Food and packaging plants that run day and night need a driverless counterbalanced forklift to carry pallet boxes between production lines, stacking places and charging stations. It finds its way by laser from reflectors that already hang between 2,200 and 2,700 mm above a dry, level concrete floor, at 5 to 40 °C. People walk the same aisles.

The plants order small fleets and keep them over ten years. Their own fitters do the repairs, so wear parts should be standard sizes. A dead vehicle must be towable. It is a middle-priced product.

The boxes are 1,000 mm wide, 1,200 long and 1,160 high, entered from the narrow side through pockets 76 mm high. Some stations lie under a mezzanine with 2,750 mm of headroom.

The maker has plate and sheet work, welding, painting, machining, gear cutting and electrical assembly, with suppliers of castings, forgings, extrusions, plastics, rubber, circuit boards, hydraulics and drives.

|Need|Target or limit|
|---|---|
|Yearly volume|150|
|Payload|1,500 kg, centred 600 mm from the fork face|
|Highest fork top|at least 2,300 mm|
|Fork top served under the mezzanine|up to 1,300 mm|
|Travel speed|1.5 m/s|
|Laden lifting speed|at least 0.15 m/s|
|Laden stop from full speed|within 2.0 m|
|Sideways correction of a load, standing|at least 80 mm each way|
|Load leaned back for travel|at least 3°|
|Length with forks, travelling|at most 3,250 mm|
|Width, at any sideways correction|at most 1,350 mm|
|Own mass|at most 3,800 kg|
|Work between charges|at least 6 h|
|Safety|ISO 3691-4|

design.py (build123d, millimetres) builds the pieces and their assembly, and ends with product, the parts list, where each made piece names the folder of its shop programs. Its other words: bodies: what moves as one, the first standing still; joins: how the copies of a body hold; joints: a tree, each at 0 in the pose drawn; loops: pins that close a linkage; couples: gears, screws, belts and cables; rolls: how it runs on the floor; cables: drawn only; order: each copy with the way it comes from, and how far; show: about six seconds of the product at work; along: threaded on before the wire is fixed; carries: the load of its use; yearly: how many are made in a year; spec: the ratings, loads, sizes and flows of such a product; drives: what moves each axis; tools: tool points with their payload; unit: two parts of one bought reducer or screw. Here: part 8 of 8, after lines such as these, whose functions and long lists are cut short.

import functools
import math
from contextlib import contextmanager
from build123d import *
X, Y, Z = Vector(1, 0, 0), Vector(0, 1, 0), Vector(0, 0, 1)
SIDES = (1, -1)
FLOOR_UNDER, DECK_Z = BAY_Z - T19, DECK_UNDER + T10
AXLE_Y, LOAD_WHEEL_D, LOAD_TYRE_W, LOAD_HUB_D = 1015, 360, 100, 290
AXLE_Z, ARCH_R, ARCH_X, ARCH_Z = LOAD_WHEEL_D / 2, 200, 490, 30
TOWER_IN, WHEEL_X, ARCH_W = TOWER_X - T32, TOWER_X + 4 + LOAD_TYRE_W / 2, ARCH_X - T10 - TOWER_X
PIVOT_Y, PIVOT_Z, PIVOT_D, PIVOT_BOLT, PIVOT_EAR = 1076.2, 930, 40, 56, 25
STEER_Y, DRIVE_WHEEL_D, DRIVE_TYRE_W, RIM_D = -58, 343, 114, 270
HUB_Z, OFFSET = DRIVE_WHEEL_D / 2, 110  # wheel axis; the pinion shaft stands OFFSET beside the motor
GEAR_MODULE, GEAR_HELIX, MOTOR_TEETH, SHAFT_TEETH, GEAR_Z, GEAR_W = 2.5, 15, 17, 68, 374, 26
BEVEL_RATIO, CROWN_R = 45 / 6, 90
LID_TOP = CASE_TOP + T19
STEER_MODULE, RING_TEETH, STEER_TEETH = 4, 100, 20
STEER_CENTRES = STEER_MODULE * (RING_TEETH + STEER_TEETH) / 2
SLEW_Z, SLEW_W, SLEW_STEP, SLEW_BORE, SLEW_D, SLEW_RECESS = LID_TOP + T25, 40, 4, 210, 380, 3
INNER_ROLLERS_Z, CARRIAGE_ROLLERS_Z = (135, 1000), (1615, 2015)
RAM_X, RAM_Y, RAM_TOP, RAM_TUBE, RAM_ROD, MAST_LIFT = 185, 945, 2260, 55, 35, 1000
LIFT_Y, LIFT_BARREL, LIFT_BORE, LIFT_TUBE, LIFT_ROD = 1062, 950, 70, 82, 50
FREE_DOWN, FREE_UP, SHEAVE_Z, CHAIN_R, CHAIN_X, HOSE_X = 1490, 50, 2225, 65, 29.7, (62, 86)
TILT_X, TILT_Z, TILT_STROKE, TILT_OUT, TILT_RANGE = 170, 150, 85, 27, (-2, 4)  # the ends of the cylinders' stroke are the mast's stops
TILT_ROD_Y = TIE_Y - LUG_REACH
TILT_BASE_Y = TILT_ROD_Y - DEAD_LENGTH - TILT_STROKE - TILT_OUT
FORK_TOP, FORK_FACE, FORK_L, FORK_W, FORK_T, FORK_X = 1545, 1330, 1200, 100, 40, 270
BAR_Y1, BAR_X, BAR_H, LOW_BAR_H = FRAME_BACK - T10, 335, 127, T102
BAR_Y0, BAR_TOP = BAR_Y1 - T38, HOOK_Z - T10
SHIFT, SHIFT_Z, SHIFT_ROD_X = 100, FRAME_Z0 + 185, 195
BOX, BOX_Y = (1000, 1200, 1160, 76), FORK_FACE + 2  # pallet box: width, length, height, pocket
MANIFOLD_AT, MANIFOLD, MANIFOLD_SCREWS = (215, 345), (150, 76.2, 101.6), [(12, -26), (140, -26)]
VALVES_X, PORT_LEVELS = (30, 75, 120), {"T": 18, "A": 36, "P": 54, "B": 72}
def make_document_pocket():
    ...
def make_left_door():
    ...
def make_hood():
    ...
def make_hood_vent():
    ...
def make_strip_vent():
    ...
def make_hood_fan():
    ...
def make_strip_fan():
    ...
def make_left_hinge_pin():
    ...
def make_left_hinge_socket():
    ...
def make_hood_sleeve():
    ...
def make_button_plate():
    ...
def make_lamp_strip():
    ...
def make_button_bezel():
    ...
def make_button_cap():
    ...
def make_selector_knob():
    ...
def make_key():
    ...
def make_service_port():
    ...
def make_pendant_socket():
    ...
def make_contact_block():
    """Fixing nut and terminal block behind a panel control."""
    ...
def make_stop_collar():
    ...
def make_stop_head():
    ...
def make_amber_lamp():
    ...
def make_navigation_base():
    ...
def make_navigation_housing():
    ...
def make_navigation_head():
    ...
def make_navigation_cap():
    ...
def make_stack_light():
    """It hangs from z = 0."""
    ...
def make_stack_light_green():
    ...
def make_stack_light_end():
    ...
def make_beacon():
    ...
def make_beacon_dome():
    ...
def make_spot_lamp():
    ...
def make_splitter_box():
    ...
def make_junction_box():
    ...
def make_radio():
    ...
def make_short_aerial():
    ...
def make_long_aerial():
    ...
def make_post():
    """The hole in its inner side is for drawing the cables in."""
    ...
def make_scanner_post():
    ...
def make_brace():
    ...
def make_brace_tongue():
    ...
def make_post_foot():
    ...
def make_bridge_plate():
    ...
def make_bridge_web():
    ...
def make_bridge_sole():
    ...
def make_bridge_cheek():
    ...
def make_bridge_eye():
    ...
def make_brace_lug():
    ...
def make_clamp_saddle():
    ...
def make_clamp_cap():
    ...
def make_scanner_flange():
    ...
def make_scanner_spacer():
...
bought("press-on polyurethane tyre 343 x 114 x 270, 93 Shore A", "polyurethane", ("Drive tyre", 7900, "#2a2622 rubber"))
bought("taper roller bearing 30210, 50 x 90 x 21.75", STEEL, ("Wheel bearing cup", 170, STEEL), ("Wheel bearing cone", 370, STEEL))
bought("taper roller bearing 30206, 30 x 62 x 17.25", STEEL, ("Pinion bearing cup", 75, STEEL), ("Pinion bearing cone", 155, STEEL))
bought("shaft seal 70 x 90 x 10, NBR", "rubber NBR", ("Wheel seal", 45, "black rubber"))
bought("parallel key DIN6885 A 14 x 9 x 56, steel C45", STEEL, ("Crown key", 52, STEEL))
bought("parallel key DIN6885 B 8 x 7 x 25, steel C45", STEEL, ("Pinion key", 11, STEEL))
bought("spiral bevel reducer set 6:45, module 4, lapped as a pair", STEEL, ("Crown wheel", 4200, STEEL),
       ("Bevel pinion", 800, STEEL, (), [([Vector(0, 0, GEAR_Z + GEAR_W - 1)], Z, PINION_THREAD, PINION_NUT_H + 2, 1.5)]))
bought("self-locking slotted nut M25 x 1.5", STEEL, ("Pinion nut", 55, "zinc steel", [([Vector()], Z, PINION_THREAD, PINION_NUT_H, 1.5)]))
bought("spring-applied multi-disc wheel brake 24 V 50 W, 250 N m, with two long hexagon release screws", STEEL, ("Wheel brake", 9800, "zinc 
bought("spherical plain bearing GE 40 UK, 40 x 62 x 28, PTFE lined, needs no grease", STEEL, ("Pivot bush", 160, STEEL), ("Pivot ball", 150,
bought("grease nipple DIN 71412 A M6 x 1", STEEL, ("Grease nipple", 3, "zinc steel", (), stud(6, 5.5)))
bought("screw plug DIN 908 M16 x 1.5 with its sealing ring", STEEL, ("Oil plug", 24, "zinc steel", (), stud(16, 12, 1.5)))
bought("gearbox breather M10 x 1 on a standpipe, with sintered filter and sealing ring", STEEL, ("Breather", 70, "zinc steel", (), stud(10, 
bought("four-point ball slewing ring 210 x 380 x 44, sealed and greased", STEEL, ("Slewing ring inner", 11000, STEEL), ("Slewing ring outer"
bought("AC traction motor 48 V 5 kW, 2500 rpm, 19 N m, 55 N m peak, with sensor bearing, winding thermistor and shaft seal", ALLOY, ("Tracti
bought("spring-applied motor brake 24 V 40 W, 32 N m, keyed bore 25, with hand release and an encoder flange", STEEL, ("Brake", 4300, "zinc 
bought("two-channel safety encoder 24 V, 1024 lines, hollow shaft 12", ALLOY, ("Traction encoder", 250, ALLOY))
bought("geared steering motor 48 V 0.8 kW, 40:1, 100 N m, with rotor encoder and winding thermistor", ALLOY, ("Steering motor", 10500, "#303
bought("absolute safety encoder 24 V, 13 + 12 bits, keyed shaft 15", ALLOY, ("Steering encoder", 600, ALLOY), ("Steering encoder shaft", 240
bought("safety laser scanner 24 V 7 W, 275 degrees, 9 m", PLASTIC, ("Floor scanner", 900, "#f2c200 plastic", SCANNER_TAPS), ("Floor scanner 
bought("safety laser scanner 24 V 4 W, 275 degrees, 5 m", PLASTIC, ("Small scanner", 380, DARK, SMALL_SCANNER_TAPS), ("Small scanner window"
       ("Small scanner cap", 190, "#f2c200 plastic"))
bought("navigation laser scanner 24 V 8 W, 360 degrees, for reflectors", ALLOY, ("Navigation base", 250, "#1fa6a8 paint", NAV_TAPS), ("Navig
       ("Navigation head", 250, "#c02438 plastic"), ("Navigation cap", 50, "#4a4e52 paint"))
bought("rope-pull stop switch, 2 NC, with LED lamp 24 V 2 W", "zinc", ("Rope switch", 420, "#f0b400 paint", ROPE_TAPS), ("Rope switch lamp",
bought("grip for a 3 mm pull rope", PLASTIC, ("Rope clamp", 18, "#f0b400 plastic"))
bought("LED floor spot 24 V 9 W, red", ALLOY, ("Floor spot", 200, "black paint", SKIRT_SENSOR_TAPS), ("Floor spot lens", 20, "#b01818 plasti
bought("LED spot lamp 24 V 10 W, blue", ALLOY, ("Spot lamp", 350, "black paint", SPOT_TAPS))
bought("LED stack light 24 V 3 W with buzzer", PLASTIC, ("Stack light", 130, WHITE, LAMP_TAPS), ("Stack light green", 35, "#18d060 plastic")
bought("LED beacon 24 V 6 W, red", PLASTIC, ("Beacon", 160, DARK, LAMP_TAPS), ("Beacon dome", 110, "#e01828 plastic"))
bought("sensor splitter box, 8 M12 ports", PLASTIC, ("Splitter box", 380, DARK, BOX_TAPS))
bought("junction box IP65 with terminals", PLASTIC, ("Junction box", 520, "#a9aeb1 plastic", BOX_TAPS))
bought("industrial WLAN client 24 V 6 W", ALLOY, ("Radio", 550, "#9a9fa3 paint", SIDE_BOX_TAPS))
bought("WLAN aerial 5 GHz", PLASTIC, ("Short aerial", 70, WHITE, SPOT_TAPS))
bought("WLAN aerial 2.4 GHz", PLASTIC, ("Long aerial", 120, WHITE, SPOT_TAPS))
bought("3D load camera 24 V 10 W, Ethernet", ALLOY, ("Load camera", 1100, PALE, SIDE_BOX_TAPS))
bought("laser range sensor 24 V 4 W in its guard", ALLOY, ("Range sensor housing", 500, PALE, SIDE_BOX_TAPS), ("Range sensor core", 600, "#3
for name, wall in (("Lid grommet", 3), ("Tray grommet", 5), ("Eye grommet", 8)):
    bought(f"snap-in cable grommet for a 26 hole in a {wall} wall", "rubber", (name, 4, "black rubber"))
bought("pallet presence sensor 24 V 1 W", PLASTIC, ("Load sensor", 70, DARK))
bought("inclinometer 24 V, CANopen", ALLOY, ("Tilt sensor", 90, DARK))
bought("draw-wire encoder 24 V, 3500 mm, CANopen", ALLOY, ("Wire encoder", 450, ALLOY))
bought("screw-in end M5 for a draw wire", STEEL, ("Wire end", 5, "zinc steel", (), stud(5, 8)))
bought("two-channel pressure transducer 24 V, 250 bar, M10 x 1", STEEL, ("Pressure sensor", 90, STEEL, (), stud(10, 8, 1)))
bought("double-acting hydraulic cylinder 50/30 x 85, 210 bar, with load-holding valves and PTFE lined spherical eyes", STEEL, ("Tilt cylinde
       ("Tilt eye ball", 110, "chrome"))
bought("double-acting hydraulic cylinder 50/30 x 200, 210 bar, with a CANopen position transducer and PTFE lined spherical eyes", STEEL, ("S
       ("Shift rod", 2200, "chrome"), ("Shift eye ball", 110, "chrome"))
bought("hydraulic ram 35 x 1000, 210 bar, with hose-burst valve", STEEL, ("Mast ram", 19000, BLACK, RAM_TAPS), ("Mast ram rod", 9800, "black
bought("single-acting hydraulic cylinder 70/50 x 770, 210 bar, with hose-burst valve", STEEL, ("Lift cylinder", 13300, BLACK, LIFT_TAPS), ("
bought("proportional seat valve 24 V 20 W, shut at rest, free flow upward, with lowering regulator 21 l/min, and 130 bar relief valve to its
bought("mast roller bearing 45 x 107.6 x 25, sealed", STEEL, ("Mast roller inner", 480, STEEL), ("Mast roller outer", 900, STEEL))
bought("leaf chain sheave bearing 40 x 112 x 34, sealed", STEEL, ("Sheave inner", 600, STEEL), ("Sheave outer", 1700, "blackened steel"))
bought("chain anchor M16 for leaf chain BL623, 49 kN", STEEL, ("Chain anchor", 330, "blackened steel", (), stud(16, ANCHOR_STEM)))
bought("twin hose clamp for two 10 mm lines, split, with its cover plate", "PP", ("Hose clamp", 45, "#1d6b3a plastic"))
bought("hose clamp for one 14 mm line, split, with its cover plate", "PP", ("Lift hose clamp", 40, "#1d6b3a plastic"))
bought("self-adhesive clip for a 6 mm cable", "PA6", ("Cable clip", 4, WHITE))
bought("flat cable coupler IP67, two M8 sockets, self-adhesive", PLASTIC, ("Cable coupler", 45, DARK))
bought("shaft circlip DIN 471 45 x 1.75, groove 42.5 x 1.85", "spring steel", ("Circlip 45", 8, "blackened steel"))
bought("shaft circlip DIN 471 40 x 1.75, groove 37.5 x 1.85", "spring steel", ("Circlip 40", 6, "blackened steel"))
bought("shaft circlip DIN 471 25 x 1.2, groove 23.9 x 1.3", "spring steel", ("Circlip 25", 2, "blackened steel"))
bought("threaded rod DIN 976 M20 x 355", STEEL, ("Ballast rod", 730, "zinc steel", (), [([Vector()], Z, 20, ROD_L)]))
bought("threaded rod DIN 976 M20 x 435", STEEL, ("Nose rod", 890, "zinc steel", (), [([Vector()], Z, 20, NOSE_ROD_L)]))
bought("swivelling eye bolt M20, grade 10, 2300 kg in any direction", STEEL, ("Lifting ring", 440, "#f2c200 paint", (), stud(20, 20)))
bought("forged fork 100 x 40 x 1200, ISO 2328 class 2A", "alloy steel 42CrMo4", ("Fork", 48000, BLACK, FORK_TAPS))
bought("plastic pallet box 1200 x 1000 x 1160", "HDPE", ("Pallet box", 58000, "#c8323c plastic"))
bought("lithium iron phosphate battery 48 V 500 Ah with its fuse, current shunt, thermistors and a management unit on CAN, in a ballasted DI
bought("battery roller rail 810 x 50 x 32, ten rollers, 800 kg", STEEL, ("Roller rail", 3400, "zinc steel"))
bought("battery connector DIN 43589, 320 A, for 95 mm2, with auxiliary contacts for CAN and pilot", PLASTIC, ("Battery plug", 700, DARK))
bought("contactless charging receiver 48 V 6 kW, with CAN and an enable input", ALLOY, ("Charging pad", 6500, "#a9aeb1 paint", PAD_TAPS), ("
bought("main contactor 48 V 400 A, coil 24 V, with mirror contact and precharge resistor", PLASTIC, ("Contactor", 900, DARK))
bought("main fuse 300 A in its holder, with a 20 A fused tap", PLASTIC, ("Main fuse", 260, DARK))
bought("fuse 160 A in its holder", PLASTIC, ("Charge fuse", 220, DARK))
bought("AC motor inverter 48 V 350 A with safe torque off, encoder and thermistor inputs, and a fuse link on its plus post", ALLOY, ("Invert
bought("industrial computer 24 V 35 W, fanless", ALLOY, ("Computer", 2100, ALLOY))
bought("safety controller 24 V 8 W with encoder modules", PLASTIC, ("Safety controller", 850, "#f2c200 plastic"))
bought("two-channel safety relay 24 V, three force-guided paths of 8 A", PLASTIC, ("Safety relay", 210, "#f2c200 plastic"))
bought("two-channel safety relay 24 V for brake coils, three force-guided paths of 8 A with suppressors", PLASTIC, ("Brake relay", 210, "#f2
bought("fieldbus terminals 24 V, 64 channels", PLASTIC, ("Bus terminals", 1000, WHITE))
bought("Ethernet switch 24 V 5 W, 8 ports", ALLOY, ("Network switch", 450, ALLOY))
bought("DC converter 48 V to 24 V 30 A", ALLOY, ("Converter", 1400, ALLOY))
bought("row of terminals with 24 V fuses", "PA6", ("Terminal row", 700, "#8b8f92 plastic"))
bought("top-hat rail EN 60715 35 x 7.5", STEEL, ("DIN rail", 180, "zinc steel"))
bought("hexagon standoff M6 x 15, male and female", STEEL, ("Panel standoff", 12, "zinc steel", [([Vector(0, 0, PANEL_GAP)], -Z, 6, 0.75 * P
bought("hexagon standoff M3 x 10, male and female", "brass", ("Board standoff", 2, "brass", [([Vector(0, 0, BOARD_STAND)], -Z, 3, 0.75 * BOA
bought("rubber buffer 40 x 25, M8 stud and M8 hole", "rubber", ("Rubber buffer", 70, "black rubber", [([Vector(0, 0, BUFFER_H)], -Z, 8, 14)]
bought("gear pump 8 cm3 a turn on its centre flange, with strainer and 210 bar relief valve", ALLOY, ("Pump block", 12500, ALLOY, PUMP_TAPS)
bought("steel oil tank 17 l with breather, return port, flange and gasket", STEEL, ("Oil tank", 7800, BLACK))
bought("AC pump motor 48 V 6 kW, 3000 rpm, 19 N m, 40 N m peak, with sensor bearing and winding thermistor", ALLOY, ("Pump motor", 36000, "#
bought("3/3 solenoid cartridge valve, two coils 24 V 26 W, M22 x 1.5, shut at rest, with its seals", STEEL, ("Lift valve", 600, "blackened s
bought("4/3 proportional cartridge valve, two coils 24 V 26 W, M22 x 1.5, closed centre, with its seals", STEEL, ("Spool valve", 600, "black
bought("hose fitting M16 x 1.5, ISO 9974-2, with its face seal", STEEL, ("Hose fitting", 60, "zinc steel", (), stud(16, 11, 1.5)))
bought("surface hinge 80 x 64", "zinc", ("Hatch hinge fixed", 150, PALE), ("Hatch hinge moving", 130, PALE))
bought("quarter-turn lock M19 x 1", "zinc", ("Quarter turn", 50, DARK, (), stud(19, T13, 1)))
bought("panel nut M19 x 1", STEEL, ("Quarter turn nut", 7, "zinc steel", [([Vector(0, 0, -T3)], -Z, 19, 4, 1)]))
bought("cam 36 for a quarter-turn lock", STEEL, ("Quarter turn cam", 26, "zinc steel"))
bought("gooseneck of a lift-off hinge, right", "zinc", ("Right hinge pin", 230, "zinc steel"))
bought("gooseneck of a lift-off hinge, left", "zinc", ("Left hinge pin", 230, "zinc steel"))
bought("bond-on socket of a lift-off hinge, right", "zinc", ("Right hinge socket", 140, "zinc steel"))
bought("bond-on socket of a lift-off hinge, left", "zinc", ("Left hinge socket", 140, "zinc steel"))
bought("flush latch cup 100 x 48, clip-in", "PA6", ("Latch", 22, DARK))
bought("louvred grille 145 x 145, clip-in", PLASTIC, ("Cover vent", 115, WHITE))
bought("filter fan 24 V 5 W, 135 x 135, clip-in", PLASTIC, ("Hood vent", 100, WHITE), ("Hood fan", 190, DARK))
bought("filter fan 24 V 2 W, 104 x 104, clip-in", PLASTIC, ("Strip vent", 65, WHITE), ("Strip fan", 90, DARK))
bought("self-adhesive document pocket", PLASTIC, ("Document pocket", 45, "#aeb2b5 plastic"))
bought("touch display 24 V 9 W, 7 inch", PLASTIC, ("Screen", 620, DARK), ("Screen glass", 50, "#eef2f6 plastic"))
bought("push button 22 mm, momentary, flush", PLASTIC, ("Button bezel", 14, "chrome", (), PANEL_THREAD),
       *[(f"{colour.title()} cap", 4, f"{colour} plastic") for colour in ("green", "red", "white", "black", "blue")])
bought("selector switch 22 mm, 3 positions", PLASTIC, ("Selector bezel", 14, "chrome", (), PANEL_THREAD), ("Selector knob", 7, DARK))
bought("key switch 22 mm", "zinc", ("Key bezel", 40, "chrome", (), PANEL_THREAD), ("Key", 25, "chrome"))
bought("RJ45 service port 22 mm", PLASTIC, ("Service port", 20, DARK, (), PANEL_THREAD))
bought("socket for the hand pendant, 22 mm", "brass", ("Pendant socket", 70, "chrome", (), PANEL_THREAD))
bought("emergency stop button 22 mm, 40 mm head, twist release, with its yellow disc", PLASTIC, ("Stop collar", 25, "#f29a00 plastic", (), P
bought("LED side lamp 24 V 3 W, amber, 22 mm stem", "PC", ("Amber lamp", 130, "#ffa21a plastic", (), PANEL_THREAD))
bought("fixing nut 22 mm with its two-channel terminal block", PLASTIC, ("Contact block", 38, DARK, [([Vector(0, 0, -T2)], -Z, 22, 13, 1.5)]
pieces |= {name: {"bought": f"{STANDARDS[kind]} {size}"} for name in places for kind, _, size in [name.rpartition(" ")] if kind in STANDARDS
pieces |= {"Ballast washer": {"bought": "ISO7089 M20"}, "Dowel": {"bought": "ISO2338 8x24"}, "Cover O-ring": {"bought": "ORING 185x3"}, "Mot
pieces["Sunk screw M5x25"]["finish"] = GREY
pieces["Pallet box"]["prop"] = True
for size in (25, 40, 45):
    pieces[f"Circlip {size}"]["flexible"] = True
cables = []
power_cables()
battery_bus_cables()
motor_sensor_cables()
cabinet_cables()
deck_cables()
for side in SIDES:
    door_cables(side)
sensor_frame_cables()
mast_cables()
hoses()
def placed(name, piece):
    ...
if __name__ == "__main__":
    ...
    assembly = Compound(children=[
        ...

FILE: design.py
        *placed("Button bezel", make_button_bezel()),  # Button bezel
        *placed("Black cap", make_button_cap()),  # Black cap
        *placed("Contact block", make_contact_block()),  # Contact block
        *placed("Pendant socket", make_pendant_socket()),  # Pendant socket
        *placed("Lamp strip", make_lamp_strip()),  # Lamp strip
        *placed("Strip vent", make_strip_vent()),  # Strip vent
        *placed("Strip fan", make_strip_fan()),  # Strip fan
        *placed("Stop collar", make_stop_collar()),  # Stop collar
        *placed("Stop head", make_stop_head()),  # Stop head
        *placed("Amber lamp", make_amber_lamp()),  # Amber lamp
        *placed("Left hinge pin", make_left_hinge_pin()),  # Left hinge pin
        *placed("Left door", make_left_door()),  # Left door
        *placed("Left hinge socket", make_left_hinge_socket()),  # Left hinge socket
        *placed("Button plate", make_button_plate()),  # Button plate
        *placed("Green cap", make_button_cap()),  # Green cap
        *placed("Red cap", make_button_cap()),  # Red cap
        *placed("White cap", make_button_cap()),  # White cap
        *placed("Blue cap", make_button_cap()),  # Blue cap
        *placed("Selector bezel", make_button_bezel()),  # Selector bezel
        *placed("Selector knob", make_selector_knob()),  # Selector knob
        *placed("Key bezel", make_button_bezel()),  # Key bezel
        *placed("Key", make_key()),  # Key
        *placed("Service port", make_service_port()),  # Service port
        *placed("Hood sleeve", make_hood_sleeve()),  # Hood sleeve
        *placed("Hood", make_hood()),  # Hood
        *placed("Hood vent", make_hood_vent()),  # Hood vent
        *placed("Hood fan", make_hood_fan()),  # Hood fan
        *placed("Document pocket", make_document_pocket()),  # Document pocket
        *placed("Post foot", make_post_foot()),  # Post foot
        *placed("Post", make_post()),  # Post
        *placed("Bridge plate", make_bridge_plate()),  # Bridge plate
        *placed("Bridge web", make_bridge_web()),  # Bridge web
        *placed("Bridge cheek", make_bridge_cheek()),  # Bridge cheek
        *placed("Bridge sole", make_bridge_sole()),  # Bridge sole
        *placed("Brace lug", make_brace_lug()),  # Brace lug
        *placed("Bridge eye", make_bridge_eye()),  # Bridge eye
        *placed("Clamp saddle", make_clamp_saddle()),  # Clamp saddle
        *placed("Eye grommet", make_eye_grommet()),  # Eye grommet
        *placed("Splitter box", make_splitter_box()),  # Splitter box
        *placed("Junction box", make_junction_box()),  # Junction box
        *placed("Stack light", make_stack_light()),  # Stack light
        *placed("Stack light green", make_stack_light_green()),  # Stack light green
        *placed("Stack light end", make_stack_light_end()),  # Stack light end
        *placed("Beacon", make_beacon()),  # Beacon
        *placed("Beacon dome", make_beacon_dome()),  # Beacon dome
        *placed("Cap screw M4x16", make_cap_screw(4, 16)),  # Cap screw M4x16
        *placed("Clamp cap", make_clamp_cap()),  # Clamp cap
        *placed("Cap screw M6x45", make_cap_screw(6, 45)),  # Cap screw M6x45
        *placed("Spot bracket", make_spot_bracket()),  # Spot bracket
        *placed("Spot lamp", make_spot_lamp()),  # Spot lamp
        *placed("Scanner post", make_scanner_post()),  # Scanner post
        *placed("Scanner flange", make_scanner_flange()),  # Scanner flange
        *placed("Scanner spacer", make_scanner_spacer()),  # Scanner spacer
        *placed("Scanner table", make_scanner_table()),  # Scanner table
        *placed("Navigation base", make_navigation_base()),  # Navigation base
        *placed("Navigation housing", make_navigation_housing()),  # Navigation housing
        *placed("Navigation head", make_navigation_head()),  # Navigation head
        *placed("Navigation cap", make_navigation_cap()),  # Navigation cap
        *placed("Radio bracket", make_radio_bracket()),  # Radio bracket
        *placed("Radio", make_radio()),  # Radio
        *placed("Aerial bracket", make_aerial_bracket()),  # Aerial bracket
        *placed("Short aerial", make_short_aerial()),  # Short aerial
        *placed("Long aerial", make_long_aerial()),  # Long aerial
        *placed("Brace", make_brace()),  # Brace
        *placed("Brace tongue", make_brace_tongue()),  # Brace tongue
        *placed("Bolt M12x25", make_bolt(12, 25)),  # Bolt M12x25
        *placed("Fork", make_fork()),  # Fork
        *placed("Backrest top", make_backrest_top()),  # Backrest top
        *placed("Backrest side", make_backrest_side()),  # Backrest side
        *placed("Backrest bar", make_backrest_bar()),  # Backrest bar
        *placed("Backrest rail", make_backrest_rail()),  # Backrest rail
        *placed("Pallet box", make_pallet_box()),  # Pallet box
    ])


def joint(name, kind, on_body, moves, point, axis, span=None):
    return {"name": name, "type": kind, "on": on_body, "moves": moves, "at": list(point), "axis": list(axis), **({"range": list(span)} if span else {})}


def spinning(name, on_body, point, axis):
    return joint(name, "hinge", on_body, name, point, axis)


STEER_RATIO, HELICAL_RATIO = RING_TEETH / STEER_TEETH, SHAFT_TEETH / MOTOR_TEETH
PAYLOAD, LOAD_CENTRE = 1500, 600
GALLERY = Vector(*MANIFOLD_AT, DECK_Z + PORT_LEVELS["P"])

product = {
    "name": "Laser guided counterbalanced forklift",
    "yearly": 150,
    "pieces": pieces,
    "bodies": bodies,
    # Screws in the drive unit, wheels, mast and carriage go in with medium threadlocker, except those that hold scanners and sensors; these and the short ones elsewhere have a nylon patch, which does not harm ABS.
    "joins": joins,

    "joints": [
        joint("steering", "hinge", "frame", "drive unit", (0, STEER_Y, SLEW_Z), Z, (-90, 90)),
        joint("traction", "hinge", "drive unit", "drive wheel", (0, STEER_Y, HUB_Z), X),
        joint("tilt", "hinge", "frame", "mast", (0, PIVOT_Y, PIVOT_Z), X, TILT_RANGE),
        joint("mast lift", "slide", "mast", "inner mast", (0, PIVOT_Y, INNER_ROLLERS_Z[1]), Z, (0, MAST_LIFT)),
        joint("free lift", "slide", "inner mast", "carriage", (0, PIVOT_Y, CARRIAGE_ROLLERS_Z[0]), Z, (-FREE_DOWN, FREE_UP)),
        joint("side shift", "slide", "carriage", "shift frame", (0, BAR_Y1, BAR_TOP), X, (-SHIFT, SHIFT)),
        joint("lift ram", "slide", "inner mast", "lift ram", (0, LIFT_Y, SHEAVE_Z), Z, (-FREE_DOWN / 2, FREE_UP / 2)),
        spinning("pinion shaft", "drive unit", (OFFSET, STEER_Y, GEAR_Z), Z),
        spinning("traction rotor", "drive unit", (0, STEER_Y, GEAR_Z), Z),
        spinning("steering pinion", "frame", (-STEER_CENTRES, STEER_Y, LID_TOP), Z),
        spinning("sensor pinion", "frame", (STEER_CENTRES, STEER_Y, LID_TOP), Z),
        *[spinning(name, carrier, centre, X) for name, (carrier, centre) in roller_axes.items()],
        *[each for s in SIDES for each in (
            spinning(f"{hand(s)} load wheel", "frame", (s * WHEEL_X, AXLE_Y, AXLE_Z), X),
            spinning(f"{hand(s)} sheave", "lift ram", (s * CHAIN_X, LIFT_Y, SHEAVE_Z), X),
            spinning(f"{hand(s)} hose pulley", "lift ram", (s * HOSE_X[0], LIFT_Y, SHEAVE_Z), X),
            joint(f"{hand(s)} tilt cylinder", "hinge", "frame", f"{hand(s)} tilt cylinder", (s * TILT_X, TILT_BASE_Y, TILT_Z), X, (-6, 6)),
            joint(f"{hand(s)} tilt rod", "slide", f"{hand(s)} tilt cylinder", f"{hand(s)} tilt rod", (s * TILT_X, TILT_ROD_Y, TILT_Z), Y, (-TILT_OUT, TILT_STROKE - TILT_OUT)))],
    ],
    "loops": [{"between": [f"{hand(s)} tilt rod", "mast"], "at": [s * TILT_X, TILT_ROD_Y, TILT_Z], "axis": list(X)} for s in SIDES],
    "couples": [
        {"follows": "pinion shaft", "drive": "traction", "ratio": BEVEL_RATIO, "between": ["Bevel pinion-1", "Crown wheel-1"], "unit": True},
        {"follows": "traction rotor", "drive": "pinion shaft", "ratio": -HELICAL_RATIO, "between": ["Motor pinion-1", "Shaft gear-1"]},
        {"follows": "steering pinion", "drive": "steering", "ratio": -STEER_RATIO, "between": ["Steering pinion-1", "Steering gear-1"]},
        {"follows": "sensor pinion", "drive": "steering", "ratio": -STEER_RATIO, "between": ["Sensor pinion-1", "Steering gear-1"]},
        {"follows": "lift ram", "drive": "free lift", "ratio": 0.5, "cable": True},
    ],
    # Tilt and side shift are rated at the 135 bar that the pump motor's 19 N m give; the pump's relief valve opens at 210 bar. The pump's speed sets the lifting speed.
    # The lifts' own relief valve opens at 130 bar into its hose to the tank, short of the load that would tip the truck; the pressure sensor stops them at 110 % of the rated load.
    # "by" names one of the two tilt cylinders and one of the two rams, the ratings are the pair's, and "brake" on a cylinder is its shut valve
    "drives": [
        {"joint": "steering", "by": ["Steering motor-1", "Steering shaft-1"], "rated": 400, "peak": 500, "speed": 55},
        {"joint": "traction", "by": ["Traction motor-1", "Traction rotor-1"], "rated": 530, "peak": 1500, "speed": 501, "brake": True},
        {"joint": "tilt", "by": ["Tilt cylinder-1", "Tilt rod-1"], "rated": 26000, "peak": 41000, "speed": 1, "brake": True},
        {"joint": "mast lift", "by": ["Mast ram-1", "Mast ram rod-1"], "rated": 25000, "peak": 25000, "speed": 180, "brake": True},
        {"joint": "free lift", "by": ["Lift cylinder-1", "Lift rod-1"], "rated": 25000, "peak": 25000, "speed": 180, "brake": True},
        {"joint": "side shift", "by": ["Shift cylinder-1", "Shift rod-1"], "rated": 17000, "peak": 26000, "speed": 50, "brake": True},
    ],
    "tools": [{"on": "Fork-1", "at": [0, FORK_FACE + LOAD_CENTRE, FORK_TOP], "payload_kg": PAYLOAD}],
    "rolls": {"along": list(Y), "wheels": [["traction", "Drive tyre-1"], ["near load wheel", "Load tyre-1"], ["far load wheel", "Load tyre-2"]], "driven_by": "traction"},
    # Rails: the battery gives 48 V through the 320 A plug, a 300 A fuse and the contactor, on 95 mm2, to the busbars of the three inverters. Their fuse links and motor peaks are
    # 250 A for traction, 250 and 220 A for the pump, 50 and 40 A for steering; together they are held to 290 A from the battery, traction giving way to the pump.
    # The charging pad feeds the plug with 125 A through a 160 A fuse. The converter, on a 20 A tap ahead of the contactor, gives 24 V, 30 A to the fused terminal row.
    # The battery's management unit gives charge, current and cell temperatures by CAN to the charging pad and the bus terminals, and enables the charge by the plug's pilot contacts.
    # Traction, pump and steering motor: three phases each from their inverter, and one lead back to it for rotor sensor and thermistor. The contactor closes once its resistor has charged the inverters.
    # Both stop buttons, both rope switches, the eight safety scanners, the pressure sensor and the traction and steering encoders go to the safety controller, two channels each.
    # The safety relay feeds the cabinet's valve board, which drives the six coils of the manifold and the mast valve (1.1 A each at most), and the brake relay.
    # The brake relay has a safety output of its own and feeds the motor brake (1.7 A) and both wheel brakes (2.1 A each): it is off at a standstill, so the truck lifts with its brakes on.
    # A stop drops the contactor, the safe torque off of all three inverters, and both relays: all brakes close, and two valves in series shut against lowering.
    # With 1500 kg, forks first, the three brakes give 1.0 m/s2: 1.6 m from 1.5 m/s with the response time, in a field that reaches 3.5 m past the tips.
    # That field is the low scanner's between the mast's rails: it scans 155 over the floor, under carriage and load, with the forks at their carrying height of 300 to 500.
    # The front scanner sees along the whole nose, through the foot guard's slot; the flanks' stand half out of their sills and also see the front corners.
    # With the forks under 300 or over 500, the safety controller allows 0.3 m/s.
    # Lowering stops when the carriage's own wire encoder stands still or the lift pressure falls away: the forks have landed and the chains would go slack.
    # Door controls, door fans, amber lamps, floor spot, and 24 V for touch panel, navigation scanner and radio (the last two by the junction box): terminal row.
    # Hood fans, beacon, stack light, spot lamps, wire encoders, inclinometer: bus terminals. Data of navigation scanner, radio, touch panel, load camera and service port: network switch.
    # The head box's board gets 24 V and CAN by one cable over the hose pulley; it reads the range sensor, and passes 24 V on to the camera, by the coupler on the lid, and the bus to the side shift's transducer and the load sensor.
    "cables": cables,
    "carries": [{"on": ["Fork-1", "Fork-2"], "newtons": PAYLOAD * 9.81}],
    "spec": {
        "grams": 3800000,
        "volts": 48,
        # The pressure gallery, from its fitting past two valves to the third; the ways inside valves, hoses and cylinders are not drawn
        "flows": [{"of": "oil", "bar": 210, "in": list(GALLERY - X * (FITTING_L - 5)), "out": list(GALLERY + X * (VALVES_X[-1] - 12))}],
    },
    "order": order[0],
    "show": [
        {"move": {"traction": -160, "tilt": 3, "free lift": FREE_UP}, "seconds": 1},
        {"move": {"mast lift": 950, "tilt": 0}, "seconds": 1.5},
        {"move": {"side shift": 90}, "seconds": 0.5},
        {"move": {"mast lift": 0, "side shift": 0}, "seconds": 1},
        {"move": {"free lift": BOX[3] + 2 - FORK_TOP, "traction": 120}, "seconds": 1.5},
        {"move": {"steering": 70}, "seconds": 0.7},
    ],
}
